We need our own centring seal ring for NW25 quick-clamp vacuum joints (KF25, ISO 2861). Service techs on etch and deposition tools open these joints in forelines, at gauges and at vent valves, usually in gloves and in a hurry. I want one clean thing to pick up, no wrong way round, and the fitting free to turn to any angle before the clamp goes on. If the sealing part gets nicked, they should be able to swap it by hand for a standard size from any seal supplier and keep the rest. Plan on 50,000 a year.

The flanges and clamps already exist. Each flange has a recess 26.2 mm across and 2.5 mm deep, then a flat face out to 40 mm. The clamps are cut for faces 3.9 mm apart when tight, give or take 0.1, and a firm hand on the wing nut pulls with up to 1,100 N. Before clamping, nothing may stick out past the 40 mm flanges. The two flanges must line up within 0.3 mm. The pipe is 25 mm inside, and I want at least 90% of that area left open. It has to hold 1e-7 mbar with a helium leak below 5e-8 mbar l/s, work from -10 to 180 °C, and take long bakes at 130 °C. Expect pump oil vapour and traces of acid gas.

We're a precision turning and rubber moulding shop. One setter looks after all the lathes, so nothing should need a second chucking. Our presses only open straight up and down, with no side movements in the tools.

The designer's answer:

## What the joint asks for

The ring has three jobs: line up two flanges, seal between them, and set how far they close. The flanges fix much of the geometry: a 26.2 mm recess, 2.5 mm deep, on each side, and faces that end 3.9 mm apart.

Two loads matter:

- **Clamp:** up to 1,100 N along the axis.
- **Atmosphere:** with the seal on a circle of about 34 mm, π/4 × 34² × 0.101 MPa ≈ 92 N more. The air also pushes the seal inward, towards the pipe.

The worst case is therefore about 1,200 N, set by hand and without a torque wrench.

## A hard stop, with the soft seal outside it

| Layout | At the brief's limits | Verdict |
|---|---|---|
| One moulded rubber ring with lips | Nothing stops the flanges, so the gap and the squeeze follow the user's hand; soft lips centre poorly | Loses |
| One soft-metal ring with a crushed edge | 1,100 N on a 33 mm circle is about 11 N/mm; such edges want the order of 100 N/mm, and are used once | Loses |
| Metal ring outside, rubber inside | Air pushes the rubber towards the pipe with nothing behind it, and the metal takes the space next to the clamp | Loses |
| Metal ring inside, rubber round it | Metal centres, stops the flanges and backs the rubber against the air | Chosen |

The metal wall is a T on its side: a thin sleeve with a rib round its middle. It is symmetric about its middle plane, so either end goes in first, and it is round, so the fitting turns to any angle.

## The gap chooses the cord

The rib is 3.91 mm thick, and the flange faces land on it. A replaceable seal should have a stock size, so I try the standard cords against that gap.

| Cord | Squeeze at 3.91 mm | Result |
|---|---|---|
| 3.53 mm | none | Never touches both flanges |
| 5.0 mm | 22% | Works, with less travel in hand as the rubber takes a set |
| 5.33 mm | 27% | Chosen |
| 6.99 mm | 44% | Overstrained, and beyond the 40 mm flanges |

In the 5.33 mm series, size AS568-320 has a free bore of 27.94 mm. On a groove root of 28.5 mm it stretches 28.5 / 27.94 - 1 = 2%, which thins the cord to about 5.29 mm and brings the squeeze to 26%. Over the usual limits of that size (bore ±0.30, cord ±0.13) and ±0.05 mm on the rib, the stretch runs from 0.9 to 3.1% and the squeeze from about 23 to 29%. It never hangs loose, and it stays under 30%.

## Keeping the two pieces together

The groove has the free cord's own radius, 2.665 mm, so steel backs the rubber over the groove's whole width. It is 0.45 mm deep in a 29.4 mm rib. To go on or come off, the O-ring must stretch 29.4 / 27.94 - 1 = 5%: easy by thumb, but it won't fall off. No glue is needed, so there is none to outgas.

The groove is about 3 mm wide at the rim. That leaves a land at each side of the 3.91 mm rib instead of a knife edge, and 0.1 mm rounds on the edges spare the rubber.

## Lips that enter before the rubber touches

Each lip is 26.01 mm outside, with 0.19 mm of play in the recess, and stands 1.98 mm above the rib. The fitted cord stands about 0.7 mm above the rib, so the lips are already 1.3 mm into their recesses when the rubber meets the flange. The joint is centred before it is squeezed. When tight, the lips stay 0.52 mm clear of the recess floors, so the clamp never bears on them.

Since the lips carry no axial load, their wall can be 0.51 mm. That leaves a bore of 24.99 mm, practically flush with the pipe. The price is a lip that can be bent by rough handling. That stays open until trials in gloves show whether 0.51 mm is enough. If not, the wall must grow; the brief's 90% allows up to 1.1 mm.

## Materials and making

| Piece | Material | Process | What it asks of the shape |
|---|---|---|---|
| Centering ring | Stainless steel 316L | CNC turning from tube in one grip, parting off, short tumble, passivating, washing | Round inside corners; a shallow groove wider than its round insert; a parted end that seats on nothing |
| O-ring | FKM rubber, 75 Shore A | Compression moulding in two plates, cold deflashing, washing, post-cure | Plates part at the cord's equator, so flash stays off both sealing crowns |

Aluminium would dent more easily at the lips and resists acid traces less well. Sintered metal is porous and would outgas, and pressed sheet can't give a solid rib. Tube of 30 mm with a 3 mm wall leaves 0.3 mm to turn off the outside and about 0.5 mm in the bore. Solid bar would use nearly three times the metal.

For the rubber, nitrile doesn't last through long bakes at 130 °C, EPDM swells in pump oil, and silicone lets too much gas through. FKM suits all three.

Nothing is bought in. We mould the O-ring ourselves to control its cleaning and post-cure, on which the vacuum and heat ratings rest. Because it is a catalogue size, the customer's spare can come from anyone who sells it in vacuum-grade FKM.

## Loads on the steel and the hand

The flat of each stop face runs from about 26.2 to 29.2 mm in diameter, or 130 mm². If the rubber took nothing, 1,200 N / 130 mm² ≈ 9 MPa. Behind the groove the wall is 1.76 mm thick and the load sits 0.5 mm off its middle: 1,200 / 147 × (1 + 6 × 0.5 / 1.76) ≈ 22 MPa, still far below the yield of 316L.

Closing the rubber is the harder part. Taking E ≈ 7 MPa, a 106 mm long cord, 5.29 mm thick and squeezed 26%, needs 7 × 5.29 × 106 × (1.25 × 0.26^1.5 + 50 × 0.26^6) ≈ 0.7 kN, and about 0.9 kN at the 29% limit. A firm hand should get there. A lightly tightened clamp may leave the flanges short of the rib.

## Putting it together

1. Stand the clean, dry ring on a post, either way up.
2. Push the O-ring down a smooth cone, which spreads it to pass the upper rim.
3. Let it snap into the groove, and check that it is even, uncut and untwisted.
4. Seal it in its pack.

## Check against the brief

| Target | Verdict |
|---|---|
| Fits the 26.2 × 2.5 mm recesses | Met: 0.19 mm play, 0.52 mm to the floor |
| Faces 3.9 ±0.1 mm apart | To be tested at a firm hand's pull; 3.91 ±0.05 mm once on the stop, if the flanges' recess edges are broken |
| Flanges in line within 0.3 mm | Met: 0.19 mm with the two pushed opposite ways, 0.24 mm with both lips 0.05 mm small. That is for 26.2 mm recesses; above 26.26 mm it would be missed, so their tolerance is needed from the buyer |
| Inside 40 mm before clamping | Met: 39.1 mm fitted, 39.4 mm at the O-ring's limits |
| 90% of the pipe's area open | Met: (24.99 / 25)² = 99.9% |
| Clamp pull of 1,100 N | Met: about 22 MPa at the worst place in the steel, with atmosphere added, against a yield of about 170 MPa |
| 1e-7 mbar; helium leak below 5e-8 mbar l/s | To be tested, down to an intended rating of 1.3e-8 mbar. Left in pure helium, the joint would miss the leak limit: FKM passes about 1e-7 cm³ cm/(cm² s bar), and 1e-7 × 4.2 / 0.55 ≈ 8e-7 mbar l/s. The buyer must say whether a short helium spray is the test; if not, no common rubber will do, and the joint needs a metal seal and stronger clamps |
| -10 to 180 °C, bakes at 130 °C | To be tested on first samples; the compound is specified for -20 to 200 °C and bakes at 150 °C |
| Oil vapour and acid traces | To be tested; materials chosen for them |
| One unit, either way up, any angle | Met |
| Seal swapped by hand for a stock size | Met: AS568-320 |
| 50,000 a year, one chucking, straight-opening tools | Met by the chosen processes; output to be tested |

Weak spots I accept or still have to settle:

- Nothing backs the O-ring from outside. Service well above atmosphere needs a separate outer ring.
- Squeezed, the rubber bulges to about 41 mm across, past the flanges. It has to be tried in each pattern of clamp.
- The 0.1 mm round at the foot of the lip fills the 0.095 mm of play at each side when centred. With the ring pushed to one side, the flange's recess edge must be broken by about as much. The buyer has yet to confirm this for the existing flanges; if their edges are sharp, the rib's faces need a relief at the lip's foot.
- FKM isn't for direct plasma or harsh fluorine chemistry.

design.py (build123d, millimetres) builds the pieces and their assembly, and ends with product, the parts list, where each made piece names the folder of its shop programs. Its other words: bodies: what moves as one, the first standing still; joins: how the copies of a body hold; order: each copy with the way it comes from, and how far; part_of: the larger machine; yearly: how many are made in a year; spec: the ratings, loads, sizes and flows of such a product.

FILE: design.py
"""NW25 (KF25) centering ring with O-ring: the seal of an ISO 2861 clamp joint."""
from build123d import *

# Centering ring, for ISO 2861 KF25 flanges
LIP_D = 26.01  # a lip enters each flange's recess, 26.2 across and 2.5 deep
BORE_D = 24.99
HEIGHT = 7.87
RIB_T = 3.91  # the flange faces stop on the rib, with the stretched cord squeezed 26%
RIB_D = 29.4
GROOVE_D = 28.5  # stretches the O-ring 2%, and 0.9 to 3.1% over its bore's tolerance
EDGE_R = 0.1

# O-ring, size AS568-320, drawn free as it is moulded and so 0.28 into the groove's root
O_RING_BORE = 27.94
CORD_D = 5.33

GROOVE_R = CORD_D / 2  # the groove backs the cord against the outside air
GROOVE_CENTRE = GROOVE_D / 2 + GROOVE_R
OUTSIDE_D = O_RING_BORE + 2 * CORD_D


def make_centering_ring():
    """A thin sleeve with a grooved rib round its middle; it fits either way up."""
    outward = (Align.MIN, Align.CENTER)
    with BuildPart() as ring:
        with BuildSketch(Plane.XZ) as wall:
            with Locations((BORE_D / 2, 0)):
                Rectangle((LIP_D - BORE_D) / 2, HEIGHT, align=outward)  # both lips
                Rectangle((RIB_D - BORE_D) / 2, RIB_T, align=outward)  # rib
            with Locations((GROOVE_CENTRE, 0)):
                Circle(GROOVE_R, mode=Mode.SUBTRACT)  # the O-ring's seat
            fillet(wall.vertices(), EDGE_R)
        revolve(axis=Axis.Z)
    return ring.part


def make_o_ring():
    """A round cord that stands proud of both faces of the rib."""
    with BuildPart() as o_ring:
        with BuildSketch(Plane.XZ):
            with Locations(((O_RING_BORE + CORD_D) / 2, 0)):
                Circle(CORD_D / 2)
        revolve(axis=Axis.Z)
    return o_ring.part


if __name__ == "__main__":
    middle = (0, 0, HEIGHT / 2)
    assembly = Compound(children=[
        Location(middle) * make_centering_ring(),  # Centering ring-1
        Location(middle) * make_o_ring(),  # O-ring-1
    ])

product = {
    "name": "NW25 centering ring with O-ring",
    "yearly": 50000,
    "part_of": "KF25 vacuum clamp joint",
    "pieces": {
        "Centering ring": {"folder": "centering_ring", "material": "stainless steel 316L", "finish": "stainless steel"},
        # Carbon-filled compound of 75 Shore A, compression moulded, post-cured and cleaned for vacuum
        "O-ring": {"folder": "o_ring", "material": "rubber FKM", "finish": "black rubber"},
    },
    "bodies": {"seal": ["Centering ring-1", "O-ring-1"]},
    "joins": [["O-ring-1", "Centering ring-1", "snap"]],  # stretched over a rim, into the groove
    "order": [
        {"put": ["Centering ring-1"]},
        {"put": ["O-ring-1"], "from": [0, 0, 1], "travel": HEIGHT},
    ],
    "spec": {
        "size": [OUTSIDE_D, OUTSIDE_D, HEIGHT],  # as drawn; stretched on, the O-ring is 39.1 across
        "grams": 11,
        "mates": [
            ["Centering ring-1", "KF25 ring", [0, 0, (HEIGHT + RIB_T) / 2], [0, 0, 1]],
            ["Centering ring-1", "KF25 ring", [0, 0, (HEIGHT - RIB_T) / 2], [0, 0, -1]],
        ],
        "vacuum": ["Centering ring-1", "O-ring-1"],
        "wetted": ["Centering ring-1", "O-ring-1"],
        "flows": [{"of": "vacuum", "in": [0, 0, HEIGHT - 1], "out": [0, 0, 1], "bore": BORE_D}],
        "mbar": 1.3e-8,
        "bake_c": 150,
        "range_c": [-20, 200],
        "loads": [{"on": "Centering ring-1", "newtons": 1100, "way": [0, 0, -1]}],
    },
}
